We rent equipment to workshops and small warehouses, and customers keep asking for something that can work at benches and shelves built for people. I'd like us to build a humanoid robot on wheels: arms, hands and a head on a base that drives itself. Plan on about 100 a year. Rental units get knocked, leaned on and run by people who met them that morning. The depot must be able to take off the covers that get damaged with hand tools, and I don't want any cable outside where it can snag.

It should carry 5 kg in each hand, say on tote handles, and hold that out at arm's length. The hands have to work from 0.5 to 1.7 m above the floor, 200 mm in front of the base. The upper body must turn at least 120° each way while the base stands still. Keep the base within 600 x 520 mm, and let the whole thing through an 800 mm doorway with its arms at its sides. Raised arms aside, it may never stand taller than 1.8 m, and must get down to 1.45 m for the van. Stay under 110 kg. It should drive at 1.2 m/s or more on indoor floors, with humps and hollows of up to 10 mm under the base.

It runs on 48 V, like our chargers, for two hours. The customer changes the battery with one hand tool and no other cover off. There must be a stop button within reach from behind, and it must also stop when its front runs into something: a controlled halt, with the drives' power off within 2 s. It must not collapse or drop its arms then, or when the battery is flat, and somebody must still be able to ease it down and push it away.

**Design reasoning**

**What the load does to the body**

The grip lies 123 mm past the hand flange and the flange 572 mm from the shoulder, so the payload acts at 695 mm: 5 × 9.81 × 0.695 = 34 N m. The arm's own weight brings that to about 50 N m. With 88.5 kg of robot and 10 kg in the hands, 966 N stands on the floor. I estimate that loaded level arms move the centre of mass up to 118 mm ahead or 105 mm aside. Balance therefore shapes the base and the lift as much as strength does.

**1. A folding leg lifts the body and balances it**

Shank and thigh are 235 mm each, with driven ankle, knee and waist pitch. The knee folds 145°, which takes the waist axis from 834 to 505 mm above the floor.

A lifting column would reach the heights, but it fixes the hips over one spot. Ten kilograms held 350 mm ahead move the centre of mass 10 × 350 / 98.5 = 36 mm. The leg can set the hips 80 mm back, and the roughly 43 kg from the hips upward, load included, then return 43 × 80 / 98.5 = 35 mm.

**2. Wheels that are springs on the move and feet at work**

Two hub motors drive and steer; four castors carry the corners. Rigid drive wheels would hang free over a 10 mm hollow, so each slides 12 mm up or down on two shafts. Two springs of 50 N and the wheel's own weight press it down with 145 N.

Sprung wheels alone would let the robot tip. The castors touch as little as 112 mm aside, and the first lifts at (966 − 290) × 112 / 966 = 78 mm, less than the 105 mm needed. Stiffer springs make that worse. A spring-applied clamp therefore locks each wheel whenever the robot stands or loses power, which gives feet 161 mm aside. The locks open only for driving, after the controller has brought the load in.

**3. Torque, joint by joint**

| Joint | Needed, about | Rated / peak, N m |
|---|---|---|
| Knee, folded, trunk upright | 418 N × 0.224 m + 2 × 50 + 6 = 200 | 212 / 484 |
| Shoulder | 50 | 63 / 113 |
| Elbow | 25 | 31 / 70 |
| Wrist pitch | 12.5 | 14 / 36 |
| Wrist roll | 8.7 | 8.9 / 11 |

One gear size down fails at the shoulder (31) and at the elbow (14).

Sixteen joints share one coaxial drive pattern in four sizes: crossed roller bearing, strain wave gear, frameless motor, brake, two encoders and driver board. The output bearing and the gear centre in one bore of the link's own ring, so a single pass aligns them. Wrist roll, neck, wheels and finger actuators are bought whole. That makes 35 driven axes: 2 wheels, 2 leg, 2 waist, 3 neck, 14 arm and 12 hand.

**4. Forks where the load leans sideways**

A load held aside puts 966 × 0.105 = 101 N m across the leg. On one output bearing that is all tilt. Ankle, knee, waist pitch, shoulder roll, elbow and both wrist joints therefore have an idler bearing opposite the output. It slides onto its stub and is bonded where it comes to rest, so the fork's width doesn't load the bearings.

At ankle and knee, eight M6 screws hold 8 × 8,500 N × 0.15 × 31 mm = 316 N m by friction, less than the drive's 484. Two 8 mm pins at each output share the rest. One is round and places the plate; the other is a diamond pin and only clocks it, so the two don't fight over their spacing. Waist pitch has the same drive and eight countersunk M6 screws but no pins, so it could slip above about 316 N m: it needs pins too. Waist yaw's cap screws can be drawn up to about 14,000 N each and hold 8 × 14,000 N × 0.15 × 31 mm = 521 N m without any.

**5. Cables that turn without being twisted**

The trunk and arm looms run through the hollow joints. At the waist, 150° over a 104 mm cable tube would be 1,440° per metre, far beyond torsion cable. Waist yaw, shoulder pitch and both arm twists therefore have a clock-spring loop behind the drive: the loom lies on edge in a loose spiral and bends instead. Fork joints swing 90° or less either side of the middle, so their cores lie loose. The elbow still reaches 82.5° over 75 mm, or 1,100° per metre, and the ways through wrist roll and neck are shorter still, so the fork joints and the neck need a life test.

**6. Stopping, holding and letting go**

A mushroom button on the back, one on the chest and a pressure edge behind the front bumper ramp the drives down. From 1.5 m/s at 1 m/s² that takes 1.5 s; the contactor opens at 1.6 s. Spring-applied brakes then hold: at the knee 3 N m × 160 = 480 N m. A release unit with its own cells opens chosen brakes while a button is held, and the joint drives can't run on its 24 V.

**7. Hands for handles**

Self-locking screw actuators curl the digits, so a tote hangs on closed fingers without current. Fingertip force is only about 10 N, so 5 kg must hang in the hand and not ride on a pinch.

**8. Processes for 100 a year**

- Links, rings, forks and mounts: milled 6061-T6. Most inside corners take a 10 mm cutter, and bearing seats are bored. The waist link is 7075-T6.
- Housings, end plates and arm tubes: turned, with the fits that open to one end cut in one chucking.
- Floor plate, side walls, deck and torso plates: laser cut, then drilled and tapped.
- Chest, back, skirts and deck cover: ABS formed over raised tools, so their walls lean for release. The deck cover is then sawn in two.
- Fascia: one ABS moulding with 0.7° of draft, because camera scoops, light channels and fixing tabs meet in one wall.
- Most other covers, the hands, the stop buttons' brackets and the guard under the floor plate: PA12, powder printed without tools.
- Bought: motors, gears, bearings, brakes, battery, computers, sensors, castors and locks.

**Order of assembly**

1. Castors, electrics, battery rails and guide shafts on the floor plate; then wheel carriers, springs, the guard over the wheel motors' leads, side walls and top plate.
2. Deck with the ankle drive; then the leg upward, threading the trunk cable before each fork closes; then the deck cover's front and rear halves, and the ankle shroud over their edges.
3. The other base covers and the battery; torso frame, computers and neck; torso and head covers.
4. Arms from the shoulder outward, then hands.
5. Prove stop circuit, locks and brake release; zero and sweep every axis.

For service, each side skirt lifts off two hooks after two screws. With the ankle covers and shroud off, the deck cover's rear half draws out backward, then the front half forward. The chest shell unscrews through the frame once the head covers, belly pans and back shell are off.

**Check against the brief**

- 5 kg in each hand at arm's length: met by calculation from the shoulder to wrist pitch. Not shown at wrist roll or, with the trunk upright, at the knee: their 2 % and 6 % spare rest on estimated weights. Both sums must be redone with weighed parts, and a joint that falls short needs a stronger drive. Deep stoops may ask about 226 N m of the ankle and 256 of the knee, over their rating and under their peak, so only briefly: the controller must limit their time, which has to be worked out from the motors' heat. To be tested.
- Hands from 0.5 to 1.7 m, 200 mm ahead: met, 0.40 to 1.82 m, and still 0.43 to 1.79 m once the base is 32 mm longer in front.
- Turn of 120°: met, 150° each way.
- Base 600 x 520: met, 535 x 466 mm. Doorway: met, about 590 mm with the arms straight down.
- Height: met, 1,630 mm tall and 1,301 mm folded.
- Mass: specified at 88.5 kg; the pieces as drawn may come to about 95. Either is under 110; to be weighed.
- Speed: met, 1,040°/s on a 165 mm wheel is 1.5 m/s. Floor: met for smooth humps and hollows, with 12 mm of travel each way; a sharp 10 mm step may stop the 50 mm castors. At speed that could pitch the robot over, so they must be larger; the size has to be tested.
- Knocks and leaning: missed. Some loaded stoops would tip the robot, and the controller bars them. With the load held aside, a push of 966 × (0.161 − 0.105) / 1.2 = 45 N at 1.2 m tips it too; with the load ahead, 966 × (0.157 − 0.118) / 1.2 = 31 N is enough. Wheels and castors must move out to the 600 x 520 mm allowed, 27 mm a side and 32 mm an end, but that gives only 67 and 57 N. So the controller also draws the load in gently, as for driving, when the lidar sees somebody near: with the centre of mass within 35 mm of the middle it takes about 966 × (0.157 − 0.035) / 1.2 = 98 N to tip the robot as it stands, and 966 × (0.188 − 0.035) / 1.2 = 123 N on the wider stance, to be tested.
- Users who met it that morning: not shown. Each forearm has two teach keys; whether newcomers can run the robot safely has to be tried with them.
- Two hours at 48 V: 720 Wh allows 360 W on average. To be tested.
- Battery change: met with one hex key. Two screws free the drawer, and four more move its front, the hatch, to the fresh pack.
- Stop button within reach from behind: met, 0.90 to 1.23 m up. The one on the back turns away with the torso, so a second one sits on the chest. With the body turned square, both stand out at the sides, 0.14 m from the waist's axis and 0.3 m in from the base's rear edge.
- Stop within 2 s: 1.6 s by design, to be proved. From 1.5 m/s the ramp takes 1.1 m, so the robot must have slowed before it touches anything. A safety-rated scanner has to see to that, ahead of the lidar and sunk through the top plate: such scanners stand about 80 mm high, and the slot under the deck is 47 mm.
- Stop on contact in front: met only for what the bumper meets, 38 to 116 mm above the floor. A table's edge against leg, chest or arms isn't felt, so there it is missed. Pressure pads on fascia, deck cover and chest must join the stop circuit, and the cameras slow the robot beforehand. Leg and arms fold too tightly for pads, so while it drives their joint encoders and the wrist force sensors must call the stop; how light a blow they feel has to be tested.
- Holding and release: holding is met by calculation at leg, shoulder, elbow and wrist pitch, where the brakes give 480, 120, 50 and 20 N m against 256, 50, 25 and 12.5; to be proved on each unit. The wrist roll's bought brake has no stated torque, so its maker must confirm more than 8.7. Easing down isn't shown: with ankle and knee released together the body could tip, so a safe order of release has to be worked out. For pushing it away the selector opens the wheels' brakes; to be tested. The neck has no brakes, so the head may nod.
- No outside cables: missed in one place, where a short lead loops out of each palm to the thumb. It must run inside its joint, in a loose turn round the spindle that bends and isn't twisted, and pass a life test. The rest runs inside. The wheel motors' leads pass under the floor plate, where they could snag, so a guard is screwed over them, about 60 mm above the floor; it ends 8 mm short of the wheel carriers, which have to slide.
- Covers off with hand tools: met for the screwed covers. Bumper and chest trim are bonded and come off with the piece behind them; the shoulder surrounds are bonded to their drives, so there it is missed. They must be split in two and screwed on; where the turning arm leaves room for the screws has to be worked out. The deck cover encloses the leg, and in one piece it would come off only after it, so it is in two halves, held by the ankle shroud's four screws.
- 100 a year: processes suit it; not costed.

Trade-offs I accept:

- The head bows less when it is turned.
- With the waist turned 90° or more, the belly meets the thigh just before full pitch. I accept the lost pitch, but the controller must stop it short of contact, at an angle still to be worked out.
- Some printed cover halves will need their seams eased.

The model below doesn't have the changes that this list still asks for. Stance, castors, scanner, pads, contact sensing, the thumb leads' way, split shoulder surrounds and the waist pitch's pins all hold up its release.

design.py (build123d, millimetres) builds the pieces and their assembly, and ends with product, the parts list, where each made piece names the folder of its shop programs. Its other words: bodies: what moves as one, the first standing still; joins: how the copies of a body hold; joints: a tree, each at 0 in the pose drawn; stops: copies that meet at the end of a range; loops: pins that close a linkage; couples: gears, screws, belts and cables; rolls: how it runs on the floor; springs: their two ends; cables: drawn only; order: each copy with the way it comes from, and how far; show: about six seconds of the product at work; along: threaded on before the wire is fixed; carries: the load of its use; yearly: how many are made in a year; spec: the ratings, loads, sizes and flows of such a product; drives: what moves each axis; tools: tool points with their payload. Part 1 of 6:

FILE: design.py
"""Wheeled humanoid with one folding leg: 35 driven axes. It faces -x; its left side is -y."""

import math
from bisect import bisect
from collections import defaultdict
from dataclasses import dataclass, replace
from functools import cache
from itertools import accumulate

from build123d import *


# ---------------------------------------------------------------- skeleton
SETTLE = 12  # heights count from the foot of the sprung drive wheels as they hang; the robot settles so far, onto its castors
ANKLE_X, ANKLE_Z = -42, 376
LEG = 235  # shank and thigh, between centres
LEAN = 46  # of the shank backward and of the thigh forward
WAIST_RISE = 83  # waist pitch axis to the face of the yaw drive
SHOULDER_Y, SHOULDER_Z = 242, 1143  # middle of the roll drive
SHOULDER_TILT = 5  # the pitch axis rises outward
SHOULDER_REACH = 76  # face of the pitch drive to the roll axis
TWIST_DROP = 100  # roll axis to the dark ring
ELBOW_DROP, ELBOW_SET = 185, 20  # from there to the elbow axis, which is set forward
FOREARM_DROP, FOREARM_SET = 59, 16  # elbow axis to the forearm's seam, and back to its axis
WRIST_DROP = 124  # from there to the wrist pitch axis
CROSS_DROP = 65  # wrist pitch axis to wrist roll axis
HAND_DROP = 39  # wrist roll axis to the hand flange
NECK_X, NECK_Z = -7, 1263  # face of the neck yaw drive
NECK_RISE, NECK_CROSS = 27, 40  # from there to the pitch axis, and on to the roll axis
POSE = {"shoulder pitch": 26.5, "shoulder roll": 10, "elbow": 51.5, "forearm twist": 5, "wrist pitch": 0, "wrist roll": -4, "thumb swing": 13, "neck yaw": 22}
PAYLOAD = 5  # kg in each hand
SIDES = {"left": -1, "right": 1}

ANKLE = Pos(ANKLE_X, 0, ANKLE_Z)
SHANK = ANKLE * Rot(0, LEAN, 0)
THIGH = SHANK * Pos(0, 0, LEG) * Rot(0, -2 * LEAN, 0)
WAIST = THIGH * Pos(0, 0, LEG) * Rot(0, LEAN, 0)
WAIST_Z = WAIST.position.Z + WAIST_RISE
TORSO = Pos(ANKLE_X, 0, 0)
HEAD = TORSO * Pos(NECK_X, 0, 0) * Rot(0, 0, POSE["neck yaw"])


def arm_frames(s):
    """Each link of the arm on side s, with z up along the hanging limb."""
    root = TORSO * Pos(0, s * SHOULDER_Y, SHOULDER_Z) * Rot(s * SHOULDER_TILT, 0, 0)
    shoulder = root * Rot(0, -POSE["shoulder pitch"], 0)
    yoke = shoulder * Rot(s * POSE["shoulder roll"], 0, 0)
    upper = yoke * Pos(0, 0, -TWIST_DROP)
    elbow = upper * Pos(-ELBOW_SET, 0, -ELBOW_DROP) * Rot(0, POSE["elbow"], 0)
    forearm = elbow * Pos(FOREARM_SET, 0, -FOREARM_DROP) * Rot(0, 0, -s * POSE["forearm twist"])
    cross = forearm * Pos(0, 0, -WRIST_DROP) * Rot(0, POSE["wrist pitch"], 0)
    wrist = cross * Pos(0, 0, -CROSS_DROP) * Rot(s * POSE["wrist roll"], 0, 0)
    return root, shoulder, yoke, upper, elbow, forearm, cross, wrist


# ---------------------------------------------------------------- sculpted bodies
def section(x, y0, y1, z0, z1, n, mid, slope, side):
    """The outline across X at x: y0 to y1 wide at height mid, z0 to z1 high. n: 2 an ellipse, 3 full, 6 nearly square; (above, below) if they differ. Both halves lean in from mid by slope, the draft."""
    y, half, edges = (y0 + y1) / 2, (y1 - y0) / 2, []
    for high, power in zip((z1 - mid, z0 - mid), n if isinstance(n, tuple) else (n, n)):
        if abs(high) < 1e-6:
            edges.append(Edge.make_line((x, y1, mid), (x, y0, mid)))
            continue
        lean = min(slope * abs(high), 0.6 * half)
        turns = [k * math.pi / 400 for k in range(401)]
        rise = [abs(math.sin(t)) ** (2 / power) if 0 < k < 400 else 0 for k, t in enumerate(turns)]
        fine = [Vector(x, y + (half - lean * r) * math.copysign(abs(math.cos(t)) ** (2 / power), math.cos(t)), mid + high * r) for t, r in zip(turns, rise)]
        run = [0, *accumulate((b - a).length for a, b in zip(fine, fine[1:]))]
        spots = [(bisect(run, s := run[-1] * k / 12) - 1, s) for k in range(1, 12)]
        points = [fine[0], *(fine[i] + (fine[i + 1] - fine[i]) * ((s - run[i]) / (run[i + 1] - run[i])) for i, s in spots), fine[-1]]
        ways = [Vector(0, -lean, way * high).normalized() * (run[-1] / 12) for way in (1, -1)]
        edges.append(Edge.make_spline(points, ways, parameters=list(range(13)), scale=False))
    return Wire([edges[side < 0], Edge.make_line((x, y0, mid), (x, y1, mid))] if side else edges)


def rounded(s, depth, how):
    """Rows that close the end s over depth: a "dome", a barrel about "y" or "z" (which narrows at its tip, for draft), or "flat" with an edge of that radius."""
    x, y0, y1, z0, z1, n, mid = s
    y, out = (y0 + y1) / 2, []
    for f in (0.12, 0.2, 0.3, 0.4, 0.5, 0.6, 0.7, 0.8, 0.87, 0.93, 0.97, 0.99, 1):
        fy, fz = {"dome": (f, f), "y": (1, f), "z": (f, 1 - (1 - f) ** 4 * 1.3), "flat": (1, 1)}[how]
        edge = abs(depth) * (1 - f) * (how == "flat")
        out.append((x + depth * (1 - math.sqrt(1 - f * f)), y + (y0 - y) * fy + edge, y + (y1 - y) * fy - edge, mid + (z0 - mid) * fz + edge, mid + (z1 - mid) * fz - edge, n, mid))
    return out


def even(rows):
    """Rows at even steps, on curves that pass through the given ones and never overshoot them: a loft through uneven sections bulges."""
    flat = [(*r[:5], *(r[5] if isinstance(r[5], tuple) else (r[5], r[5])), r[6]) for r in rows]
    steps = [math.hypot(b[0] - a[0], max(abs(v - u) for u, v in zip(a[1:5], b[1:5]))) for a, b in zip(flat, flat[1:])]
    rates = [[(v - u) / h for u, v in zip(a, b)] for a, b, h in zip(flat, flat[1:], steps)]
    slopes = [rates[0], *([2 * p * q / (p + q) if p * q > 0 else 0 for p, q in zip(a, b)] for a, b in zip(rates, rates[1:])), rates[-1]]
    out, count = [], min(max(round(sum(steps) / 15), 20), 40)
    for i in range(count):
        s, k = i * sum(steps) / (count - 1), 0
        while k < len(steps) - 1 and s > steps[k]:
            s, k = s - steps[k], k + 1
        t, h = s / steps[k], steps[k]
        r = [(1 + 2 * t) * (1 - t) ** 2 * a + t * (1 - t) ** 2 * h * p + t * t * (3 - 2 * t) * b + t * t * (t - 1) * h * q for a, b, p, q in zip(flat[k], flat[k + 1], slopes[k], slopes[k + 1])]
        out.append((*r[:5], (r[5], r[6]), r[7]))
    return out


def laid(rows, wall, start, end, past):
    rows = [(*r[:5], r[5] if len(r) > 5 else 2.5, r[6] if len(r) > 6 else (r[3] + r[4]) / 2) for r in rows]
    if wall:
        slope = lambda k, i: (rows[min(k + 1, len(rows) - 1)][i] - rows[max(k - 1, 0)][i]) / (rows[min(k + 1, len(rows) - 1)][0] - rows[max(k - 1, 0)][0])
        rows = [(r[0], *(r[i] + wall * math.hypot(1, slope(k, i)) * (1 if i % 2 else -1) for i in range(1, 5)), *r[5:]) for k, r in enumerate(rows)]
    for way, how in ((1, start), (-1, end)):
        first, rest = (rows[0], rows[1:]) if way > 0 else (rows[-1], rows[-2::-1])
        first = (first[0] + way * (wall if how else -past * bool(wall)), *first[1:])
        rows = ((rounded(first, way * max(how[0] - wall, 1), how[1]) if how else [first]) + rest)[::way]
    return even(rows)


def body(rows, wall=0.0, start=None, end=None, side=0, past=1.0, draft=1.5, at=Plane.XY):
    """A smooth solid along X through rows (x, y0, y1, z0, z1, n, mid); n and mid may be left off; mid = z0 (a flat bottom) is for solid bodies with square or dome ends only.
    start, end: (depth, "dome", "y", "z" or "flat") closes that end inside the first or last x, round or with an edge radius, and the next row lies further in than depth; None cuts it square and leaves it open.
    With wall: the room inside, which runs past an open end. side: 1 or -1 gives only what lies above or below mid; a room then reaches 1 past it, so that a half shell is the one less the other. at: where X, Y and Z lie."""
    rows = [(*r[:6], r[6] - side * bool(wall)) for r in laid(rows, wall, start, end, past)]
    near = [(rows[max(k - 1, 0)], rows[min(k + 1, len(rows) - 1)]) for k in range(len(rows))]
    steep = [min(math.hypot(1, max(abs(b[1] - a[1]), abs(b[2] - a[2])) / (b[0] - a[0])), 4) for a, b in near]
    return Solid.make_loft([at * section(*r, math.tan(math.radians(draft)) * s, side) for r, s in zip(rows, steep)])


ACROSS_X = Plane((0, 0, 0), (0, 0, 1), (0, 1, 0))  # rows (z, x0, x1, y0, y1): a "y" end is a barrel about x
ACROSS_Y = Plane((0, 0, 0), (0, 0, 1), (1, 0, 0))  # rows (z, -y1, -y0, x0, x1): a "y" end is a barrel about y

# ---------------------------------------------------------------- features
CUT, KEEP = Mode.SUBTRACT, Mode.INTERSECT
UP = (Align.CENTER, Align.CENTER, Align.MIN)
FAR = 400  # beyond any piece
FACING = {"+x": Rot(0, 90, 0), "-x": Rot(0, -90, 0), "+y": Rot(-90, 0, 0), "-y": Rot(90, 0, 0), "+z": Rot(0, 0, 0), "-z": Rot(180, 0, 0)}
FRONT_VIEW = Plane.YZ  # sketches in (y, z), extruded along x
SIDE_VIEW = Plane((0, 0, 0), (1, 0, 0), (0, -1, 0))  # sketches in (x, z), extruded along -y
PITCH = {1.6: 0.35, 2: 0.4, 2.5: 0.45, 3: 0.5, 4: 0.7, 5: 0.8, 6: 1, 8: 1.25, 12: 1.75}
CLEAR = {1.6: 1.8, 2: 2.2, 2.5: 2.9, 3: 3.4, 4: 4.5, 5: 5.5, 6: 6.6, 8: 9}
CAP_HEAD = {1.6: 3, 2: 3.8, 2.5: 4.5, 3: 5.5, 4: 7, 5: 8.5, 6: 10, 8: 13}
BUTTON_HEAD = {2.5: (4.7, 1.4), 3: (5.7, 1.65), 4: (7.6, 2.2), 5: (9.5, 2.75), 6: (10.5, 3.3)}
COUNTERBORE = {1.6: 3.5, 2: 4.3, 2.5: 5.1, 3: 6.5, 4: 8.2, 5: 10, 6: 11, 8: 15}
KEY = {1.6: 1.5, 2: 1.5, 2.5: 2, 3: 2.5, 4: 3, 5: 4, 6: 5, 8: 6}
SUNK = 2.24  # head of an ISO 10642 screw, in diameters
LEAD, EASE = 0.4, 0.3  # lead-in chamfers: of seats and spigots, and of pilots and dowel holes
WALL = 2.2  # printed covers
OVERLAY = 0.15  # glue line under panels and trim
SKIN, SEAM = 2.5, 0.2  # formed covers, and the gap at their trimmed edges


def seat(x, y, z, facing="+z"):
    """A place on a face; its z points out of the material."""
    return Pos(x, y, z) * FACING[facing]


def circle_of(pcd, n, z=0, facing="+z", first=0):
    """n seats on a bolt circle about z."""
    return [Rot(0, 0, first + k * 360 / n) * seat(pcd / 2, 0, z, facing) for k in range(n)]


def shifted(seats, dz):
    return [at * Pos(0, 0, dz) for at in seats]


def disc(d, z0, z1, mode=Mode.ADD, at=(Location(),)):
    with Locations(*shifted(at, z0)):
        Cylinder(d / 2, z1 - z0, align=UP, mode=mode)


def block(x0, x1, y0, y1, z0, z1, mode=Mode.ADD, at=(Location(),)):
    with Locations(*[a * Pos((x0 + x1) / 2, (y0 + y1) / 2, (z0 + z1) / 2) for a in at]):
        Box(abs(x1 - x0), abs(y1 - y0), abs(z1 - z0), mode=mode)


def outline(points, radius=0):
    """A face through points (u, v) or (u, v, corner radius)."""
    with BuildSketch() as sketch:
        Polygon(*[p[:2] for p in points], align=None)
        for p in points:
            if r := p[2] if len(p) > 2 else radius:
                fillet(sketch.vertices().sort_by_distance((*p[:2], 0))[0], r)
    face = sketch.sketch.face()
    return face if face.normal_at().Z > 0 else -face


def both_ways(half):
    """An outline that is symmetric about u = 0, from its half."""
    return half + [(-p[0], *p[1:]) for p in half[::-1] if p[0]]


def oblong(length, width, u=0, v=0):
    with BuildSketch() as sketch:
        with Locations((u, v)):
            SlotOverall(length, width)
    return sketch.sketch.face()


def prism(face, a, b, mode=Mode.ADD, view=Plane.XY):
    """The face, laid in the view's plane and extruded from a to b along its normal."""
    extrude(view.offset(a) * face, amount=b - a, dir=view.z_dir, mode=mode)


def turned(profile, mode=Mode.ADD, at=(Location(),)):
    """A body of revolution about z through points (diameter, z)."""
    solid = Solid.revolve(Face(Wire.make_polygon([(d / 2, 0, z) for d, z in profile])), 360, Axis.Z)
    add([a * solid for a in at], mode=mode)


def holes(seats, d, depth):
    disc(d, -depth, 0, CUT, seats)


def tapped(seats, m, depth, blind=True):
    """Threaded holes; a blind one is drilled three pitches deeper."""
    core, end = m - PITCH[m], depth + 3 * PITCH[m]
    turned([(0, 0), (m, 0), (m, -depth), *([(core, -depth), (core, -end), (0, -end)] if blind else [(0, -depth)])], CUT, seats)


def counterbored(seats, m, depth, sink, hole=None):
    """Screw holes whose heads sit on the seats, sink below the face."""
    hole = hole or CLEAR[m]
    turned([(0, sink), (COUNTERBORE[m], sink), (COUNTERBORE[m], 0), (hole, 0), (hole, -depth), (0, -depth)], CUT, seats)


def countersunk(seats, m, depth, above=1, run_out=False):
    """run_out: the cone goes on above the seats, into a curved or sloping face."""
    mouth = [(SUNK * m + 2 * above, above)] if run_out else [(SUNK * m, above), (SUNK * m, 0)]
    turned([(0, above), *mouth, (CLEAR[m], (CLEAR[m] - SUNK * m) / 2), (CLEAR[m], -depth), (0, -depth)], CUT, seats)


def reamed(seats, d, depth, through=False):
    """Holes for dowels and pilots, with a lead-in; one that goes through has it at the far end too."""
    far = [(d, EASE - depth), (d + 2 * EASE, -depth)] if through else [(d, -depth)]
    turned([(0, 0), (d + 2 * EASE, 0), (d, -EASE), *far, (0, -depth)], CUT, seats)


def ring(bore, outside, z0, z1):
    with BuildPart() as part:
        turned([(bore, z0), (outside, z0), (outside, z1), (bore, z1)])
    return part.part


def piloted(seats, d, depth):
    """Holes for tapping screws of that diameter."""
    holes(seats, round(0.76 * d, 1), depth)


def flipped(shape, plane):
    """The other hand of a piece."""
    with BuildPart() as part:
        add(mirror(shape, plane, mode=Mode.PRIVATE))
    return part.part


# ---------------------------------------------------------------- parts list, links and order
PIECES, PLACES, BODIES = {}, defaultdict(list), defaultdict(list, base=[])
JOINS, JOINTS, COUPLES, LOOPS, STOPS, SPRINGS, DRIVES, CABLES, TOOLS, ORDER = ([] for _ in range(10))
ALLOY, SHEET_ALLOY, STEEL, NYLON = "aluminium 6061-T6", "aluminium 5052-H32", "mild steel S235", "PA12"
LIGHT, GREY, DARK, BLACK, TEAL = "#c3c5d8 paint", "#7d8494 paint", "#45454b paint", "#1c1c20 paint", "#2fd6c4 plastic"
ANODISED = "#2b2b30 anodised aluminium"
BEND = 3.1  # least radius of a cable, in diameters
STANDARD = {"Cap screw": "ISO4762", "Button screw": "ISO7380", "Countersunk screw": "ISO10642", "Tapping screw": "TAPPING"}


def made(material, finish, *names, **more):
    for name in names:
        PIECES[name] = {"folder": name.lower().replace(" ", "_"), "material": material, "finish": finish, **more}


def bought(name, what, material, finish, grams, threads=()):
    PIECES[name] = {"bought": what, "material": material, "finish": finish, "grams": grams, **({"threads": list(threads)} if threads else {})}


def threads(seats, m, depth, male=False):
    return [{"male": male, "d": m, "pitch": PITCH[m], "from": spot(at), "to": spot(at, 0, 0, -depth)} for at in seats]


def spot(at, x=0, y=0, z=0):
    return [round(v, 4) for v in (at * Pos(x, y, z)).position]


SETTLED = Pos(0, 0, -SETTLE)


def point(at, x=0, y=0, z=0):
    """Where that spot lies when the robot stands on the floor."""
    return spot(SETTLED * at, x, y, z)


def way(at, to="+z", length=1):
    """A direction of the frame, named or as a vector, in the product's axes."""
    tip = FACING[to] * Pos(0, 0, 1) if isinstance(to, str) else Pos(Vector(to).normalized())
    return [round(v * length, 12) for v in (at * tip).position - at.position]  # a digit's linkage binds unless its rod runs truly square to its pins


def put(piece, at, link):
    PLACES[piece].append(SETTLED * at)
    BODIES[link].append(f"{piece}-{len(PLACES[piece])}")
    return BODIES[link][-1]


def copies(piece, shape):
    return [at * shape for at in PLACES[piece]]


def step(steps, copies, at, side, travel):
    steps.append({"put": list(copies), "from": way(at, side), "travel": travel})


def fit(steps, piece, at, link, side="+z", travel=120, to=None, how="press"):
    """Places one copy, which comes from that side of its own frame."""
    copy = put(piece, at, link)
    step(steps, [copy], at, side, travel)
    if to:
        JOINS.append([copy, to, how])
    return copy


def group(steps, name, inner, at, side, travel):
    steps.append({"group": name, "steps": inner})
    step(steps, ["@" + name], at, side, travel)


def screws(steps, kind, m, length, at, seats, link, deep=2):
    """Screws on the seats of the piece at that place; those that point the same way go in together."""
    size, sets = f"{'' if kind == 'Tapping screw' else 'M'}{m}x{length}", defaultdict(list)
    name = f"{kind} {size}"
    PIECES[name] = {"bought": f"{STANDARD[kind]} {size}", "finish": "blackened steel"}
    for s in seats:
        sets[tuple(round(v, 3) for v in way(at * s))].append(at * s)
    for places in sets.values():
        step(steps, [put(name, p, link) for p in places], places[0], "+z", length + deep)


def hinge(name, on, moves, at, axis="+z", span=None, pose=0, **more):
    """span is the range about the straight pose; pose is where the joint stands in it."""
    JOINTS.append({"name": name, "type": "hinge", "on": on, "moves": moves, "at": point(at), "axis": way(at, axis), **({"range": [v - pose for v in span]} if span else {}), **more})


def cable(d, *runs, finish="black rubber"):
    """Each run is a link, a frame and its corners, which are rounded to a little over three diameters. A point that comes with its tangent lies on a curve."""
    path = [(link, Vector(point(at, *p[:3]))) for link, at, *points in runs for p in points]
    tangents = [Vector(way(at, p[3])) if len(p) > 3 else None for _, at, *points in runs for p in points]
    ways = [(b - a).normalized() for (_, a), (_, b) in zip(path, path[1:])]
    through = [(*path[0], ways[0])]
    for (link, corner), tangent, before, after in zip(path[1:-1], tangents[1:], ways, ways[1:]):
        if tangent is not None:
            before = after = tangent * math.copysign(1, tangent.dot(after))
        reach = BEND * d * math.tan(math.radians(before.get_angle(after)) / 2)
        through += [(link, corner - before * reach, before), (link, corner + after * reach, after)] if reach > 0.2 else [(link, corner, after)]
    through.append((*path[-1], ways[-1]))
    CABLES.append({"d": d, "finish": finish, "through": [[link, [round(v, 3) for v in p], [round(v, 4) for v in u]] for link, p, u in through]})


def twin(d, *runs):
    """A red and a black wire side by side."""
    for s, colour in ((1, "red"), (-1, "black")):
        cable(d, *[(link, at * Pos(*[0.36 * s * d] * 3), *points) for link, at, *points in runs], finish=f"{colour} plastic")


ARM_LOOM = ((1.7, "red"), (1.5, "yellow"), (1.7, "black"))  # 48 V in two cores of 1 mm2, and the CAN pair
TRUNK = ((3, "blue"), (3.2, "red"), (3.2, "black"), (2.8, "yellow"), (1.7, "orange"))  # Ethernet; 48 V in two cores of 4 mm2; CAN and both stop loops; unswitched 48 V, 1 mm2
EDGEWISE = "edgewise"  # marks a corner that a loom takes in its own plane


def breadth(cores):
    return sum(d for d, _ in cores)


def offsets(cores):
    """Of each core from the middle of its loom."""
    return [edge + d / 2 for (d, _), edge in zip(cores, accumulate([d for d, _ in cores], initial=-breadth(cores) / 2))]


def side_by_side(cores, *runs, start=(0, 0, 0)):
    """The runs of each core of a loom. The cores are loose: they lie flat round the bends, and twist between them. start: the side on which the last core sets out."""
    path = [(link, Vector(spot(at, *p[:3])), EDGEWISE in p) for link, at, *points in runs for p in points]
    ways = [(b[1] - a[1]).normalized() for a, b in zip(path, path[1:])]
    sides = []
    for (_, _, edgewise), before, after in zip(path[1:], ways, ways[1:]):
        normal = before.cross(after).normalized()
        side = normal.cross(before + after) / (1 + before.dot(after)) if edgewise else normal
        last = sides[-1] - before * sides[-1].dot(before) if sides else Vector(start)
        sides.append(side if side.dot(last) > -1e-6 else -side)
    first, last = (side - along * side.dot(along) for side, along in ((sides[0], ways[0]), (sides[-1], ways[-1])))
    return [[(link, Location(), tuple(p + side * aside)) for (link, p, _), side in zip(path, [first, *sides, last])] for aside in offsets(cores)]


def loom(cores, *runs):
    for (d, colour), core in zip(cores, side_by_side(cores, *runs)):
        cable(d, *core, finish=f"{colour} plastic")


# ---------------------------------------------------------------- standard parts
def socket(m, top, depth):
    with BuildSketch() as key:
        RegularPolygon(KEY[m] / 2, 6, major_radius=False)
    prism(key.sketch.face(), top - depth, top, CUT)


def shank_of(m, length):
    return [(0, -length), (0.76 * m, -length), (m, 0.12 * m - length)]


@cache
def make_cap_screw(m, length):
    with BuildPart() as screw:
        turned([*shank_of(m, length), (m, 0), (CAP_HEAD[m], 0), (CAP_HEAD[m], 0.9 * m), (0.9 * CAP_HEAD[m], m), (0, m)])
        socket(m, m, 0.55 * m)
    return screw.part


@cache
def make_button_screw(m, length):
    head, high = BUTTON_HEAD[m]
    with BuildPart() as screw:
        turned([*shank_of(m, length), (m, 0), (head, 0), (head, 0.3 * high), (0.8 * head, 0.7 * high), (0.45 * head, high), (0, high)])
        socket(2 if m == 2.5 else {3: 2.5, 4: 3, 5: 4, 6: 5}[m], high, 0.6 * high)
    return screw.part


@cache
def make_countersunk_screw(m, length):
    with BuildPart() as screw:
        turned([*shank_of(m, length), (m, (1 - SUNK) * m / 2), (SUNK * m, 0), (0, 0)])
        socket({2: 1.6, 2.5: 2, 3: 2.5, 4: 3, 5: 4, 6: 5, 8: 6}[m], 0, 0.4 * m)
    return screw.part


@cache
def make_tapping_screw(d, length):
    head, high = round(1.9 * d, 1), 0.83 * d
    with BuildPart() as screw:
        turned([(0, -length), (0.2 * d, -length), (d, 0.8 * d - length), (d, 0), (head, 0), (head, 0.58 * high), (0.66 * head, high), (0, high)])
        block(-0.25 * head, 0.25 * head, -0.3, 0.3, high / 2, high, CUT, [Rot(0, 0, 0), Rot(0, 0, 90)])
    return screw.part


@cache
def make_dowel_pin(length, d=2):
    with BuildPart() as pin:
        turned([(0, 0), (0.8 * d, 0), (d, 0.1 * d), (d, length - 0.1 * d), (0.8 * d, length), (0, length)])
    return pin.part


def hexagon(across, z0, z1):
    with BuildSketch() as flats:
        RegularPolygon(across / 2, 6, major_radius=False)
    prism(flats.sketch.face(), z0, z1)


def nut(m, across, high):
    with BuildPart() as part:
        hexagon(across, 0, high)
        disc(m, 0, high, CUT)
    return part.part


def cased(length, width, height, fixings, m, fins=0):
    """A bought box that stands on z = 0, with tapped holes underneath."""
    with BuildPart() as case:
        with BuildSketch():
            RectangleRounded(length, width, 4)
        extrude(amount=height)
        if fins:
            with Locations((0, 0, height)):
                with GridLocations(0, width / (fins + 1), 1, fins):
                    Box(length, width / (2 * fins + 2), height / 2, mode=CUT)
        tapped(fixings, m, 2.5 * m)
    return case.part


def corners(x, y, z=0, facing="+z"):
    return [seat(a * x, b * y, z, facing) for a in (-1, 1) for b in (-1, 1)]


# ---------------------------------------------------------------- joint drives
# One pattern in four sizes. Along z from the output face: crossed roller bearing, strain wave cup inside the link's own
# ring, circular spline, frameless motor, brake, two encoder rings, driver board and a cap with the idler's stub.
# The gears have the diameters and the flexspline screws of the catalogue's sizes; their other patterns and the output bearings are to order
@dataclass(frozen=True)
class Drive:
    ratio: int
    torque: tuple  # rated and peak at the output, N m: the gear's (GEAR_TORQUE), or the motor's through it at 70 % if that is less; a motor peaks at three times its rating
    od: float
    roller: tuple  # crossed roller bearing: width, pitch circle, pilot, roller; steel of 1.4 or more stands between its raceways and every hole
    output: tuple  # bolt circle, thread, screws
    cup: tuple  # flexspline: pitch diameter, length up to the circular spline, boss, boss thickness, bore
    cup_screws: tuple  # bolt circle, thread, screws, length; in class 12.9 they hold 1.3 times the peak torque or more
    spline: tuple  # circular spline: outside, width, pilot
    bolts: tuple  # bolt circle, thread, screws, length, depth of their seats, kind
    ball: tuple  # rotor and idler bearings: bore, outside, width
    tube: tuple  # cable tube: outside, bore
    seal: tuple  # V-ring: lip, fitted width
    motor: tuple  # outside, stack, length over the windings, stator bore, rotor bore, N m
    winding: tuple  # N m an ampere, ohms between two leads, peak amperes in a phase, and in the bus
    leads: tuple  # the motor's phase leads, the hole for them, and the pitch of their contacts
    can: tuple  # motor housing: outside, bore at the rear, front wall
    plate: tuple  # end plate: floor, bore, brake length, room for the encoders
    plate_screws: tuple  # thread, length
    cap: tuple  # bolt circle, thread, screw length, board, room for its parts, lid
    bus: tuple  # the board's socket: ways, distance from the axis
    loom: tuple  # the cores that pass through

    z_spline = property(lambda d: d.roller[0] + d.cup[1])
    z_wall = property(lambda d: d.z_spline + d.spline[1])
    z_room = property(lambda d: d.z_wall + d.can[2])
    z_stack = property(lambda d: d.z_room + PLAY + (d.motor[2] - d.motor[1]) / 2)
    z_plate = property(lambda d: d.z_room + d.motor[2] + 2 * PLAY)
    z_floor = property(lambda d: d.z_plate + d.plate[0])
    z_balls = property(lambda d: (d.z_wall + LIP, d.z_floor - LIP - WAVE[0] - d.ball[2]))
    z_brake = property(lambda d: d.z_floor + d.plate[2])  # its back
    z_rings = property(lambda d: d.z_board - SENSOR_GAP - RINGS)
    z_board = property(lambda d: d.z_brake + d.plate[3])
    z_cap = property(lambda d: d.z_board + d.cap[3])
    z_loom = property(lambda d: d.z_cap + d.core / 2 + 0.8)  # where it lies over the board
    length = property(lambda d: d.z_cap + d.cap[4] + d.cap[5])
    span = property(lambda d: d.length + PLAY)  # between the cheeks of a fork
    z_ring = property(lambda d: (d.roller[0] - SPIGOT, d.z_spline))  # the link's ring
    gear_bore = property(lambda d: d.spline[2] + LOCATE)
    pilot_bore = property(lambda d: d.roller[2] + LOCATE)
    core = property(lambda d: max(size for size, _ in d.loom))
    loom_way = property(lambda d: breadth(d.loom) + 0.6)
    slot = property(lambda d: min(d.loom_way, d.output[0] / 2 - COUNTERBORE[d.output[1]] - 0.9))  # the loom's way between two of the output's screws
    loom_r = property(lambda d: d.can[0] / 2 + BEND * d.core - 0.5)  # where the loom turns, outside the housing
    notch = property(lambda d: d.loom_way + 2 * GROMMET)
    journal = property(lambda d: d.ball[0] + SNUG)
    ball_seat = property(lambda d: d.ball[1] - SNUG)  # of an idler
    ball_bed = property(lambda d: d.ball[1] + LOCATE)  # of a rotor bearing, whose inner ring is the tight one
    flat = property(lambda d: d.ball[0] / 2 - FLAT)
    z_flats = property(lambda d: ((d.z_spline, d.z_wall), (d.z_floor, d.z_brake + MOTOR_HUB[0])))
    lead_r = property(lambda d: (d.plate[1] - d.leads[1]) / 2 - 0.5)  # where the motor leads pass
    lining = property(lambda d: 2 * d.lead_r - d.leads[1] - 1)  # the brake's disc
    plug_y = property(lambda d: d.lead_r - 0.5)
    plug = property(lambda d: (d.leads[2] + 4.2, d.leads[2] / 2 + 0.5))  # half its length and width


PLAY, LIP, SPIGOT = 0.5, 1, 1.5
RINGS, SENSOR_GAP = 2.5, 1.6
SLIP, BOND, TIGHT, LOCATE = 0.04, 0.04, 0.02, 0.02  # play of a slip fit and of a bonded one; interference of a press fit; play of a centring fit (H7/h6)
REGISTER = 0.06  # play of end plate and end cap in the housing
SNUG = 0.01  # interference of a ball bearing's seats (k5, N7)
FLAT = 0.35  # ground on each end of a rotor shaft, to drive the wave generator and the brake disc, which retaining compound keeps on
AIR_GAP, RIM = 0.5, 1.6
WAVE = (1, 1.8, 0.2, 0.1)  # wave spring: fitted and free height, strip, and how far it is drawn into its seats
MOTOR_HUB, OUTPUT_HUB = (-1, 0.8), 1.6  # seats of the encoder rings, from the brake's back: the motor's from its shoulder to the shaft's end; the output's shoulder
SIGNAL_PINS, PLUG_FLANGE, PLUG_NOSE = (2.2, 0.65), 1, 3  # the small contacts: beyond the outer phases, and either side of their row
LINER, GROMMET = 0.5, 1  # walls of the plastic bushes and of the rubber grommets that line the cables' ways
# From 48 V each winding gives its rated torque up to the joint's full speed. Within the bus's amperes it gives its peak up to 110, 125, 100 and 25 deg/s, by size.
DRIVE = {
    14: Drive(100, (14, 36), 54, (8, 34.4, 16, 2.5), (25, 3, 6), (35.6, 17, 23, 3, 11), (17, 4, 6, 8), (50, 6, 38), (44, 3, 6, 35, PLAY, "Countersunk screw"), (12, 18, 4), (8, 6), (14, 4.5),
              (50, 7, 12, 35, 26, 0.21), (0.13, 2.6, 4, 3), (1.7, 5, 2.5), (54, 51, 5), (2.5, 41, 7, 5), (2, 5), (45.5, 2, 10, 1, 3.5, 2), (6, 15.25), ARM_LOOM),
    17: Drive(100, (31, 70), 64, (9, 43.4, 20, 3), (32, 4, 6), (43.2, 20, 27.2, 3.5, 11), (19, 5, 6, 10), (60, 6.5, 48), (54, 3, 8, 40, PLAY, "Countersunk screw"), (12, 18, 4), (8, 6), (14, 4.5),
              (60, 10, 18, 42, 32, 0.45), (0.13, 1, 8, 6), (2.1, 6, 3), (64, 61, 5.5), (2.5, 50, 8, 5), (2, 5), (55, 2, 10, 1, 3.5, 2), (8, 19.5), ARM_LOOM),
    20: Drive(120, (63, 113), 74, (10, 51.4, 26, 3), (39, 5, 6), (50.8, 21.5, 32, 4, 16), (24, 5, 8, 12), (70, 7.5, 56), (62, 3, 12, 45, PLAY, "Countersunk screw"), (15, 24, 5), (10, 8), (17, 4.5),
              (70, 10, 18, 50, 40, 0.75), (0.13, 0.6, 10.5, 7.5), (2.1, 6, 3), (74, 71, 6.5), (2.5, 58, 9, 5.4), (2, 6), (64, 2.5, 12, 1.6, 3.5, 2), (10, 23.25), ARM_LOOM),
    32: Drive(160, (212, 484), 116, (13, 79, 46, 5), (62, 6, 8), (81.3, 24, 52, 6, 26), (40, 8, 8, 16), (110, 14, 91), (100, 5, 12, 50, 8.5, "Cap screw"), (25, 37, 7), (19.5, 17), (28, 6),
              (85, 18, 27, 62, 51, 1.9), (0.17, 0.37, 26, 12), (2.7, 7, 3.5), (92, 87, 8), (3, 72, 9, 5.4), (3, 8), (78.5, 3, 16, 1.6, 4.5, 2.5), (12, 30.25), TRUNK),
}
GEAR_TORQUE = {14: (14, 36), 17: (51, 70), 20: (64, 113), 32: (281, 484)}  # permissible average and repeated peak, N m
DRIVE_GRAMS = {  # masses of such bought parts; a brake's first figure is its torque; a stator's includes the copper in its slots
    14: dict(roller=(60, 54), gear=(42, 15, 28), motor=(48, 25, 20), brake=(0.2, 45, 8), rings=(7, 3)),
    17: dict(roller=(88, 97), gear=(65, 26, 50), motor=(95, 62, 40), brake=(0.5, 85, 14), rings=(7, 3)),
    20: dict(roller=(129, 150), gear=(105, 39, 85), motor=(130, 85, 49), brake=(1, 135, 20), rings=(9, 4)),
    32: dict(roller=(413, 458), gear=(420, 142, 330), motor=(340, 145, 122), brake=(3, 200, 31), rings=(13, 7)),
}


def output_seats(n, z=0, facing="-z"):
    pcd, _, count = DRIVE[n].output
    return circle_of(pcd, count, z, facing, 180 / count)


OUTPUT_DOWELS = {32: (60, 8, 18, 6.5)}  # circle, diameter, length, and how far they reach into the output
DIAMOND = (7.98, 1.6, 30)  # one of each pair is a diamond pin: its head, the width of its two lands, and the angle of its flats


def output_dowel_seats(n, facing="-z"):
    """Between the output's screws, square to the cable way."""
    return circle_of(OUTPUT_DOWELS[n][0], 2, 0, facing, 90)


def make_diamond_pin(n):
    """Its lands lie along y and carry the torque; along x, toward the round dowel, the flats leave it free."""
    (_, d, length, reach), (head, land, angle) = OUTPUT_DOWELS[n], DIAMOND
    root, slope = length - reach, math.tan(math.radians(angle))
    waist = (land + slope * math.sqrt(head ** 2 - land ** 2)) / 2
    with BuildPart() as pin:
        turned([(0, 0), (0.8 * d, 0), (d, 0.1 * d), (d, root), (head, root), (head, length - 0.1 * d), (0.8 * d, length), (0, length)])
        with BuildPart(mode=CUT):
            disc(2 * d, root, length)
            prism(outline(both_ways([(0, -waist / slope), (waist, 0), (0, waist / slope)])), root, length, CUT)
    return pin.part


def bolt_seats(n, z, facing="-z"):
    pcd, _, count = DRIVE[n].bolts[:3]
    return circle_of(pcd, count, z, facing, 15 if count == 12 else 0)


def cup_seats(n, z):
    return circle_of(DRIVE[n].cup_screws[0], DRIVE[n].cup_screws[2], z)


def cap_seats(n, z):
    return circle_of(DRIVE[n].cap[0], 3, z, first=60)


def tray_seats(n, z):
    """Between the cap's own screws, clear of its notch."""
    return circle_of(DRIVE[n].cap[0], 3, z)[1:]


def plate_seats(n, diameter):
    d = DRIVE[n]
    return circle_of(diameter, 3, (d.z_floor + d.z_board) / 2, "+x")


def plate_heads(n):
    return plate_seats(n, DRIVE[n].can[0] - 0.3)


def gear_seat(n):
    """Bores a link's ring for a drive. One bore, made in one pass, centres both the output bearing and the circular spline."""
    d = DRIVE[n]
    a, b = d.z_ring
    reamed([seat(0, 0, b)], d.gear_bore, b - a, True)
    holes(bolt_seats(n, a), CLEAR[d.bolts[1]], b - a)


def race(d, gap):
    """The parting between the rings of the crossed roller bearing; the rollers are drawn as a band on the inner ring"""
    width, dia, half = d.roller[0], d.roller[1] + gap, d.roller[3] / math.sqrt(2)
    return [(dia, width / 2 - half), (dia + 2 * half, width / 2), (dia, width / 2 + half), (dia, width)]


@cache
def make_output_bearing_outer(n):
    """In the arms' sizes its screws are countersunk, so that their heads stay above the raceway."""
    d = DRIVE[n]
    _, m, _, _, sunk, kind = d.bolts
    with BuildPart() as outer:
        turned([(d.roller[1] + 0.1, PLAY), *race(d, 0.1), (d.spline[2], d.roller[0]), (d.spline[2], d.z_ring[0]), (d.od, d.z_ring[0]), (d.od, PLAY + 0.5), (d.od - 1, PLAY)])
        if kind == "Cap screw":
            counterbored(bolt_seats(n, sunk), m, d.roller[0], sunk)
        else:
            turned([(0, 0), (SUNK * m, 0), (m + 0.2, (m + 0.2 - SUNK * m) / 2), (m + 0.2, -d.roller[0]), (0, -d.roller[0])], CUT, bolt_seats(n, sunk))
    return outer.part


@cache
def make_output_bearing_inner(n):
    d = DRIVE[n]
    (width, dia, pilot, _), boss, bore = d.roller, d.cup[3], d.cup[4]
    with BuildPart() as inner:
        turned([(d.tube[0], -SPIGOT), (pilot - 0.6, -SPIGOT), (pilot, 0.3 - SPIGOT), (pilot, 0), (dia, 0), *race(d, 0), (bore, width), (bore, width + boss), (d.tube[0], width + boss)])
        tapped(output_seats(n), d.output[1], width, False)
        tapped(cup_seats(n, width), d.cup_screws[1], width - LIP, False)
        if n in OUTPUT_DOWELS:
            _, pin, _, reach = OUTPUT_DOWELS[n]
            reamed(output_dowel_seats(n), pin + LOCATE, reach + 1.5)
    return inner.part


@cache
def make_flexspline(n):
    d = DRIVE[n]
    (pd, _, boss, thick, bore), z, wall = d.cup, d.roller[0], 0.024 * d.cup[0]
    with BuildPart() as cup:  # the fine teeth are drawn as smooth faces
        turned([(bore, z), (boss, z), (boss, z + 1), (pd - 4, z + 1), (pd - 0.2, z + 3), (pd - 0.2, d.z_wall - 0.3), (pd - 0.2 - wall, d.z_wall - 0.3),
                (pd - 0.2 - wall, z + 3.3), (pd - 4.4, z + 1 + wall / 2), (boss, z + 1 + wall / 2), (boss, z + thick), (bore, z + thick)])
        holes(cup_seats(n, z + thick), CLEAR[d.cup_screws[1]], thick)
    return cup.part


@cache
def make_circular_spline(n):
    d = DRIVE[n]
    with BuildPart() as spline:
        (outside, _, pilot), a = d.spline, d.z_spline
        turned([(d.cup[0], a - 2), (pilot, a - 2), (pilot, a), (outside, a), (outside, d.z_wall), (d.cup[0], d.z_wall)])
        holes(bolt_seats(n, d.z_spline), CLEAR[d.bolts[1]], d.spline[1])
    return spline.part


@cache
def make_wave_generator(n):
    d = DRIVE[n]
    a, b, out, balls = d.z_spline, d.z_wall - PLAY, 0.976 * d.cup[0] - 0.4, 0.82 * d.cup[0]
    with BuildPart() as plug:  # the groove is the gap of its thin ball bearing
        turned([(d.journal + BOND, a), (balls - 2, a), (balls - 2, a + 1), (balls + 2, a + 1), (balls + 2, a), (out, a), (out, b), (d.journal + BOND, b)])
        block(d.flat + BOND / 2, d.ball[0] / 2 + 0.5, -3.5, 3.5, a, b)
    return plug.part


@cache
def make_stator(n):
    d = DRIVE[n]
    return ring(d.motor[3], d.motor[0], d.z_stack, d.z_stack + d.motor[1])

@cache
def make_windings(n):
    d = DRIVE[n]
    od, stack, length, bore = d.motor[:4]
    with BuildPart() as windings:
        for a, b in ((d.z_stack, d.z_stack - (length - stack) / 2), (d.z_stack + stack, d.z_stack + (length + stack) / 2)):
            edge = a + 0.7 * (b - a)
            turned([(bore + 2, a), (od - 2 * RIM, a), (od - 2 * RIM, edge), (od - 2 * RIM - 2, b), (bore + 4, b), (bore + 2, edge)])
    return windings.part


@cache
def make_rotor(n):
    d = DRIVE[n]
    return ring(d.motor[4], d.motor[3] - 2 * AIR_GAP, d.z_stack, d.z_stack + d.motor[1])


def ball_parting(n):
    bore, outside, _ = DRIVE[n].ball
    return bore + 0.32 * (outside - bore)


def ball_race(n, gap):
    """The parting between its rings; the balls are drawn as a band on the inner ring, in the outer ring's groove"""
    (bore, outside, width), dia = DRIVE[n].ball, ball_parting(n) + gap
    crest, half = dia + (outside - bore) / 3, width / 5
    return [(dia, 0), (dia, width / 2 - half), (crest, width / 2 - half / 2), (crest, width / 2 + half / 2), (dia, width / 2 + half), (dia, width)]


@cache
def make_ball_bearing_inner(n):
    bore, _, width = DRIVE[n].ball
    with BuildPart() as inner:
        turned([(bore, 0), *ball_race(n, 0), (bore, width)])
    return inner.part


@cache
def make_ball_bearing_outer(n):
    _, outside, width = DRIVE[n].ball
    with BuildPart() as outer:
        turned([(outside, 0), *ball_race(n, 0.1), (outside, width)])
    return outer.part


@cache
def make_wave_spring(n):
    """Three waves. It bears on the rear bearing's outer ring, which slides in its bed, and so preloads both rotor bearings."""
    (fitted, _, strip, bite), outside = WAVE, DRIVE[n].ball[1] - 0.4
    rise = (fitted - strip) / 2 + bite
    rims = [Edge.make_spline([Vector(dia / 2, 0, (fitted - strip) / 2 + rise * math.cos(math.radians(3 * a))).rotate(Axis.Z, a) for a in range(0, 360, 10)], periodic=True)
            for dia in (ball_parting(n) + 0.8, outside)]
    with BuildPart() as spring:
        add(Solid.extrude(Face.make_surface_from_curves(*rims), (0, 0, strip)))
    return spring.part


@cache
def make_brake(n):
    d = DRIVE[n]
    a, b, od, bore, half = d.z_floor, d.z_brake, d.plate[1], d.ball[0] + 5, d.plug[0] - 1
    with BuildPart() as brake:  # coil, springs and armature, with the counter plate behind the disc
        turned([(bore, a), (od, a), (od, b), (bore, b), (bore, b - 1), (d.lining + 1, b - 1), (d.lining + 1, b - 3), (bore, b - 3)])
        block(-half, half, d.lining / 2 + 1, od / 2, a, b, CUT)  # way of the leads, and seat of their plug
    return brake.part


@cache
def make_brake_disc(n):
    d = DRIVE[n]
    b, bore = d.z_brake, d.journal + BOND
    with BuildPart() as lining:
        turned([(bore, b - 6), (d.ball[0] + 4, b - 6), (d.ball[0] + 4, b - 2.85), (d.lining, b - 2.85), (d.lining, b - 1.15), (bore, b - 1.15)])
        block(d.flat + BOND / 2, bore / 2 + 0.5, -3.2, 3.2, b - 6, b - 1.15)
    return lining.part


@cache
def make_motor_encoder_ring(n):
    """Its hub stops on the rotor shaft's shoulder."""
    d = DRIVE[n]
    z, top, size, bore = d.z_brake, d.z_rings + RINGS, d.ball[0], d.ball[0] - 1 + BOND
    foot, web = z + MOTOR_HUB[0], z + OUTPUT_HUB - PLAY
    with BuildPart() as track:
        turned([(bore, foot), (size + 4, foot), (size + 4, z + 0.4), (size + 13, z + 0.4), (size + 13, top), (size + 6, top), (size + 6, web), (bore, web)])
    return track.part


def ring_seat(n):
    """On the cable tube, for the output's encoder ring: diameter, shoulder and end."""
    d = DRIVE[n]
    return d.tube[0] - 0.3, d.z_brake + OUTPUT_HUB, d.z_board - 0.8


@cache
def make_output_encoder_ring(n):
    """Its hub stops on the cable tube's collar, which sets its height and holds it square."""
    d, (size, foot, end) = DRIVE[n], ring_seat(n)
    top, hub = d.z_rings + RINGS, d.tube[0] + 2
    with BuildPart() as track:
        turned([(size + BOND, foot), (d.ball[0] + 5, foot), (d.ball[0] + 5, top), (hub, top), (hub, end), (size + BOND, end)])
    return track.part


def tube_profile(n):
    """Its outside: a lead-in at each end, a collar that stops on the output bearing, and one for the encoder ring."""
    d, (neck, shoulder, end) = DRIVE[n], ring_seat(n)
    size, collar = d.tube[0] + TIGHT, d.roller[0] + d.cup[3]
    return [(size - 0.46, 0), (size, 1), (size, collar), (size + 0.4, collar), (size + 0.4, collar + 2), (size, collar + 2), (size, shoulder - 0.8), (size + 0.4, shoulder - 0.6),
            (size + 0.4, shoulder), (neck, shoulder), (neck, end), (neck - 0.16, end + 0.3)]


@cache
def make_cable_tube(n):
    bore, outside = DRIVE[n].tube[1], tube_profile(n)
    with BuildPart() as tube:
        turned([(bore, 0), *outside, (bore, outside[-1][1])])
    return tube.part


@cache
def make_grease_seal(n):
    """It grips the cable tube and its lip runs on the wave generator, so that no grease gets along the rotor shaft's bore to brake and encoders."""
    d = DRIVE[n]
    (lip, width), bore = d.seal, round(0.97 * d.tube[0], 1)  # it is stretched by 3 %
    face = d.z_spline + round(width / 12, 1)  # and its lip is bent back
    with BuildPart() as seal:
        turned([(bore, face - width), (lip - 1, face - width), (lip - 1, face - 0.55 * width), (bore + 2, face - 0.5 * width), (lip, face - 0.5), (lip, face), (lip - 0.8, face), (bore, face - 0.4 * width)])
    return seal.part


@cache
def make_rotor_shaft(n):
    d = DRIVE[n]
    journal, bore, collar, hub = d.journal, d.tube[0] + 1, round(ball_parting(n) - 0.3, 1), d.motor[4] - BOND
    a, front, rear, top = d.z_spline, d.z_balls[0] + d.ball[2], d.z_balls[1], min(d.z_stack + d.motor[1], d.z_balls[1] - LIP)
    (shoulder, b), neck = (d.z_brake + z for z in MOTOR_HUB), d.ball[0] - 1
    with BuildPart() as shaft:
        turned([(bore, a), (journal - 0.6, a), (journal, a + 0.3), (journal, front), (collar, front), (collar, d.z_stack - 1.5), (hub + 3, d.z_stack - 1.5), (hub + 3, d.z_stack),
                (hub, d.z_stack), (hub, top - 0.3), (hub - 0.6, top), (collar, top), (collar, rear), (journal, rear), (journal, shoulder - 0.15), (journal - 0.3, shoulder),
                (neck, shoulder), (neck, b - 0.3), (neck - 0.6, b), (bore, b)])
        for z0, z1 in d.z_flats:
            block(d.flat, journal, -journal, journal, z0, z1, CUT)
    return shaft.part


@cache
def make_motor_housing(n):
    d = DRIVE[n]
    (can, mouth, _), stator, lip, recess, outer = d.can, d.motor[0] + BOND, d.z_spline + PLAY, d.spline[0] + LOCATE, d.ball_bed
    flange = [(d.od, d.z_room), (can, d.z_room)] if can < d.od else []
    with BuildPart() as housing:
        turned([(outer - 2, d.z_wall), (recess, d.z_wall), (recess, lip + LEAD), (recess + 2 * LEAD, lip), (d.od, lip), *flange, (can, d.length),
                (mouth + 2 * LEAD, d.length), (mouth, d.length - LEAD), (mouth, d.z_plate), (stator, d.z_plate), (stator, d.z_stack), (d.motor[0] - 1.8, d.z_stack),
                (d.motor[0] - 1.8, d.z_room), (outer + 0.6, d.z_room), (outer, d.z_room - 0.3), (outer, d.z_balls[0]), (outer - 2, d.z_balls[0])])
        tapped(bolt_seats(n, d.z_wall), d.bolts[1], d.can[2], False)
        countersunk(plate_heads(n), d.plate_screws[0], (can - mouth) / 2 + 0.3, run_out=True)
        block(0, can, -d.notch / 2, d.notch / 2, d.z_cap - GROMMET, d.length, CUT)  # the loom is laid in here before the cap goes on
    return housing.part


@cache
def make_end_plate(n):
    d = DRIVE[n]
    od, bore, outer, nose = d.can[1] - REGISTER, d.plate[1] + BOND, d.ball_bed, d.z_balls[1]
    with BuildPart() as plate:
        turned([(outer - 2, d.z_floor), (outer - 2, d.z_floor - LIP), (outer, d.z_floor - LIP), (outer, nose + 0.3), (outer + 0.6, nose), (outer + 5, nose), (outer + 5, d.z_plate),
                (od - 0.4, d.z_plate), (od, d.z_plate + 0.2), (od, d.z_board), (bore + 0.6, d.z_board), (bore, d.z_board - 0.3), (bore, d.z_floor)])
        tapped(cap_seats(n, d.z_board), d.cap[1], 3 * d.cap[1])
        tapped(plate_seats(n, od), d.plate_screws[0], (od - bore) / 2 + 0.3, False)
        holes([seat(0, d.lead_r, d.z_floor)], d.leads[1], d.plate[0])
    return plate.part


@cache
def make_lead_bush(n):
    d = DRIVE[n]
    return ring(d.leads[1] - 2 * LINER, d.leads[1] - BOND, -d.plate[0], 0)


@cache
def make_driver_board(n):
    d = DRIVE[n]
    with BuildPart() as board:
        add(ring(d.tube[1] + 1, d.can[1] - 0.5, 0, d.cap[3]))
        holes(cap_seats(n, d.cap[3]), d.cap[1] + 0.2, d.cap[3])
        holes([seat(x, d.plug_y, d.cap[3]) for x, _ in phase_pins(n)], pin_hole(n), d.cap[3])
    return board.part


@cache
def make_end_cap(n):
    """The idler bearing slides on its stub, with no shoulder: nothing is pressed through its balls, and the fork's width loads neither bearing."""
    d = DRIVE[n]
    od, stub, lid, end = d.can[1] - REGISTER, d.ball[0] - LOCATE, d.length - d.cap[5], d.span + d.ball[2]
    with BuildPart() as cap:
        turned([(d.plate[1], d.z_cap), (od - 0.6, d.z_cap), (od, d.z_cap + 0.3), (od, d.length), (stub, d.length), (stub, end - 0.3),
                (stub - 0.6, end), (d.tube[1], end), (d.tube[1], lid), (d.plate[1], lid)])
        countersunk(cap_seats(n, d.length), d.cap[1], d.length - d.z_cap)
        tapped(tray_seats(n, d.length), d.cap[1], d.length - d.z_cap, False)
        block(0, od, -d.notch / 2, d.notch / 2, d.z_cap, lid, CUT)
    return cap.part


@cache
def make_loom_grommet(n):
    d = DRIVE[n]
    with BuildPart() as grommet:
        add(ring(d.can[1] + 0.1, d.can[0], d.z_cap - GROMMET, d.length))
        block(0, d.can[0], -d.notch / 2, d.notch / 2, 0, d.length, KEEP)
        prism(oblong(d.loom_way, d.core + 0.4, 0, d.z_loom), 0, d.can[0], CUT, FRONT_VIEW)
    return grommet.part


@dataclass(frozen=True)
class ServiceLoop:
    """Behind each drive that turns most of a circle, the loom's cores are bonded into a ribbon that stands on edge in a loose spiral, like a clock spring.
    It winds onto a reel that turns with the cable tube, or out against the wall of a tray on the end cap; so it bends, and isn't twisted."""
    drive: Drive
    drum: float  # of the reel
    room: float  # inside the tray
    turns: float
    bore: float  # of the reel's stem
    lift: float  # of the tray's floor over the cap's stub
    bend: float  # of the ribbon, where it rises out of the tray
    spur: float  # cores of the lead that feeds the drive's own board from the case's side of the loop
    screw: float  # length of the tray's screws
    bunch: tuple = (120, 0, 240)  # where each core stands in the stem

    z_stub = property(lambda s: s.drive.span + s.drive.ball[2])
    z_stem = property(lambda s: s.drive.z_board - STEM_DEPTH)
    z_floor = property(lambda s: s.z_stub + s.lift)
    z_ribbon = property(lambda s: s.z_floor + s.drive.loom_way / 2)
    z_roof = property(lambda s: s.z_floor + s.drive.loom_way)
    z_top = property(lambda s: s.z_roof + SHELF)
    radii = property(lambda s: ((s.drum + s.drive.core) / 2, (s.room - s.drive.core) / 2))  # of the ribbon on the drum, and at the wall
    outlet_r = property(lambda s: s.radii[1] - OUTLET_INSET)
    outlet = property(lambda s: Rot(0, 0, -math.degrees(s.bend / s.outlet_r)) * Pos(s.outlet_r, 0, s.z_ribbon + s.bend))  # where it is tied
    lip = property(lambda s: 2 * s.outlet_r - s.drive.core)
    clock = property(lambda s: Rot(0, 0, 360 * s.turns))  # of the reel
    spur_end = property(lambda s: s.drive.tube[1] / 2 + 2)
    lane = property(lambda s: (s.room + s.spur) / 2)  # of the spur, in the tray's wall
    z_spur = property(lambda s: s.drive.z_cap + 0.6 * s.drive.core)


SERVICE_LOOP = {
    14: ServiceLoop(DRIVE[14], 24, 52, 3.75, 4, 3.5, 7.2, 1.1, 6),
    17: ServiceLoop(DRIVE[17], 26, 62, 3.25, 4, 3.5, 7.2, 1.3, 6),
    20: ServiceLoop(DRIVE[20], 28, 72, 3.25, 5, 3.5, 7.2, 1.3, 8),
    32: ServiceLoop(DRIVE[32], 50, 112, 3, 13, 8, 13, 1.7, 8, (45, 115, 185, 250, 315)),
}
SHELF, TRAY_FOOT, OUTLET_INSET = 1.5, 3, 0.6  # the tray's floor and lip, and the reel's flange; the tray under its screws; the outlet from the wall
STEM_DEPTH, PRINT_PLAY = 12, 0.25  # the stem's end below the board; play of the stem and of the tray's pilot
TRAY_SCREW_PLAY = 0.4  # ISO 273 medium
TIE, TIE_HEAD, TIE_POST = (2.5, 1), (3.6, 5, 4.7), 3  # the cable tie's strap and head; breadth of the post that it draws the loom against
SPLICE = 12  # from the tie to where the spur leaves the loom


@cache
def make_loom_tray(n):
    d, s = DRIVE[n], SERVICE_LOOP[n]
    pilot, well, foot, under = d.ball[0] + PRINT_PLAY, s.drum + 2 * PLAY, d.length + TRAY_FOOT, s.z_floor - SHELF
    half, edge, post, roof, m = d.core / 2, breadth(d.loom) / 2, -breadth(d.loom) / 2 - TIE_POST, s.z_roof - s.outlet.position.Z, d.cap[1]
    with BuildPart() as tray:
        turned([(pilot + 2 * EASE, d.length), (well + 2 * SHELF, d.length), (well + 2 * SHELF, under), (d.od - 2 * LEAD, under), (d.od, under + LEAD), (d.od, s.z_top), (s.lip, s.z_top),
                (s.lip, s.z_roof), (s.room, s.z_roof), (s.room, s.z_floor), (well, s.z_floor), (well, foot), (pilot, foot), (pilot, d.length + EASE)])
        disc(COUNTERBORE[m] + 2 * SHELF, 0, s.z_floor - d.length, at=tray_seats(n, d.length))
        counterbored(tray_seats(n, foot), m, TRAY_FOOT, s.z_top - foot, m + TRAY_SCREW_PLAY)
        block(s.room / 2 - EASE, d.od, -breadth(spur_cores(n)) / 2 - EASE, breadth(spur_cores(n)) / 2 + EASE, under, s.z_top, CUT)  # the spur's way
        with BuildPart(mode=CUT):  # the ribbon's way through the lip
            block(-s.bend, s.bend, -edge, s.bend + 2 * s.spur, roof - PLAY, 0, at=[s.outlet])
            disc(s.room, 0, FAR, KEEP)
        block(-half, half, post, -edge, roof, TIE_HEAD[2] / 2, at=[s.outlet])
        block(-half, half, post - TIE[1], post, TIE[0] / 2 + 0.1, TIE_HEAD[2] / 2, at=[s.outlet])  # keeps the tie on
    return tray.part


@cache
def make_loom_reel(n):
    """Its stem lines the holes of board and cap, and is bonded into the cable tube. The loom is bedded in silicone in its channel."""
    d, s = DRIVE[n], SERVICE_LOOP[n]
    stem, foot, flange, well = d.tube[1] - PRINT_PLAY, s.z_stub + PLAY, s.lip - 2 * PLAY, s.bore + 2 * (s.lift - 2 * PLAY)
    inner, half, horn = s.radii[0], d.core / 2 + EASE, BEND * min(size for size, _ in d.loom)
    with BuildPart() as reel:
        turned([(s.bore, s.z_stem), (stem - 2 * EASE, s.z_stem), (stem, s.z_stem + EASE), (stem, foot), (s.drum, foot), (s.drum, s.z_roof), (flange, s.z_roof), (flange, s.z_top),
                (well, s.z_top), (well, s.z_floor), (s.bore, foot + PLAY)])
        with BuildPart(mode=CUT):  # the channel, which leads round a horn onto the drum
            block(0, inner + half, 0, BEND * d.core + half, s.z_floor, s.z_top)
            disc(2 * (horn - half), 0, FAR, CUT, [Pos(inner - horn, 0)])
    return reel.part


def make_loom_tie(cores):
    x, y = max(size for size, _ in cores) / 2, breadth(cores) / 2
    grip = [(-x, -y - TIE_POST), (x, -y - TIE_POST), (x, y - 0.2), (-x, y - 0.2)]  # it bites into the cores
    with BuildPart() as tie:
        with BuildSketch():
            add(outline(grip))
            offset(amount=TIE[1])
        extrude(amount=TIE[0] / 2, both=True)
        block(-x - TIE_HEAD[0], -x, -y - TIE_POST, TIE_HEAD[1] - y - TIE_POST, -TIE_HEAD[2] / 2, TIE_HEAD[2] / 2)
        prism(outline(grip), -TIE[0], TIE[0], CUT)
    return tie.part


def spur_cores(n):
    return [(SERVICE_LOOP[n].spur, colour) for _, colour in DRIVE[n].loom if colour in ("red", "yellow", "black")]


def wire_spur(n, at, case, *onward):
    """It leaves by the cap's notch and climbs in the tray's wall. In the torso it runs on to its loom's port on the controller; in an arm it is spliced onto the loom, beyond the tie."""
    d, s, cores = DRIVE[n], SERVICE_LOOP[n], spur_cores(n)
    if onward:
        loom(cores, (case, at, (s.spur_end, 0, s.z_spur), (s.lane, 0, s.z_spur)), *onward)
        return
    splices = {colour: (size / 2, aside, SPLICE) for (size, colour), aside in zip(d.loom, offsets(d.loom))}
    for (size, colour), y in zip(cores, offsets(cores)):
        cable(size, (case, at, (s.spur_end, y, s.z_spur), (s.lane, y, s.z_spur), (s.lane, y, s.outlet.position.Z + TIE[0])), (case, at * s.outlet, splices[colour]), finish=f"{colour} plastic")


def through_loop(n, at, case, output, *onward):
    """The runs of each core from the cable tube: bunched in the reel's stem, round the spiral, up through the tie, and on along the runs that follow."""
    d, s, cores = DRIVE[n], SERVICE_LOOP[n], []
    (inner, outer), sweep, outlet = s.radii, round(360 * s.turns), at * s.outlet
    rise = (outer - inner) / math.radians(sweep)
    for (size, _), aside, angle in zip(d.loom, offsets(d.loom), s.bunch):
        z, bend = s.z_ribbon + aside, BEND * size
        stem, horn = Vector((s.bore - d.core - EASE) / 2, 0, z).rotate(Axis.Z, angle), Vector(inner - bend, 0, z)
        out = (horn - stem).normalized().rotate(Axis.Z, math.degrees(math.asin(bend / (horn - stem).length)))
        channel = [(stem.X, stem.Y, s.z_stem - d.tube[1], "+z"), tuple(stem), (*(horn + out.rotate(Axis.Z, 90) * bend), tuple(out)), (horn.X, bend, z, "+x"), (inner, 0, z, "-y")]
        spiral = [(case, at * Rot(0, 0, a), (r := outer - rise * math.radians(a), 0, z, (rise, -r, 0))) for a in range(sweep - 45, 0, -45)]
        cores.append([(output, at * s.clock, *channel), *spiral, (case, at, (s.outlet_r, 0, z, "-y")), (case, outlet, (0, aside, 0, "+z"))])
    if onward:
        return [core + rest for core, rest in zip(cores, side_by_side(d.loom, (case, outlet, (0, 0, SPLICE)), *onward, start=way(outlet, "+y")))]
    return cores


# The board's bus socket is a Molex Pico-Lock 504050, 1.5 mm pitch, 3 A a contact; it stands on the board, its mouth toward y.
BUS_PITCH, BUS_BACK, BUS_MOUTH, BUS_HIGH, BUS_TAIL = 1.5, -2.8, 3.3, 2, 2.5


def bus_place(n):
    return Pos(0, -DRIVE[n].bus[1], DRIVE[n].z_cap)


def bus_nose(n, grow, mode):
    """The plug's nose, keyed by a rib on one side."""
    half = BUS_PITCH * DRIVE[n].bus[0] / 2 + 0.3 + grow
    block(-half, half, 0, BUS_MOUTH, 0.3 - grow, BUS_HIGH - 0.3 + grow, mode)
    block(0, half + 0.7, 0, BUS_MOUTH, 0.3 - grow, BUS_HIGH / 2 + grow, mode)
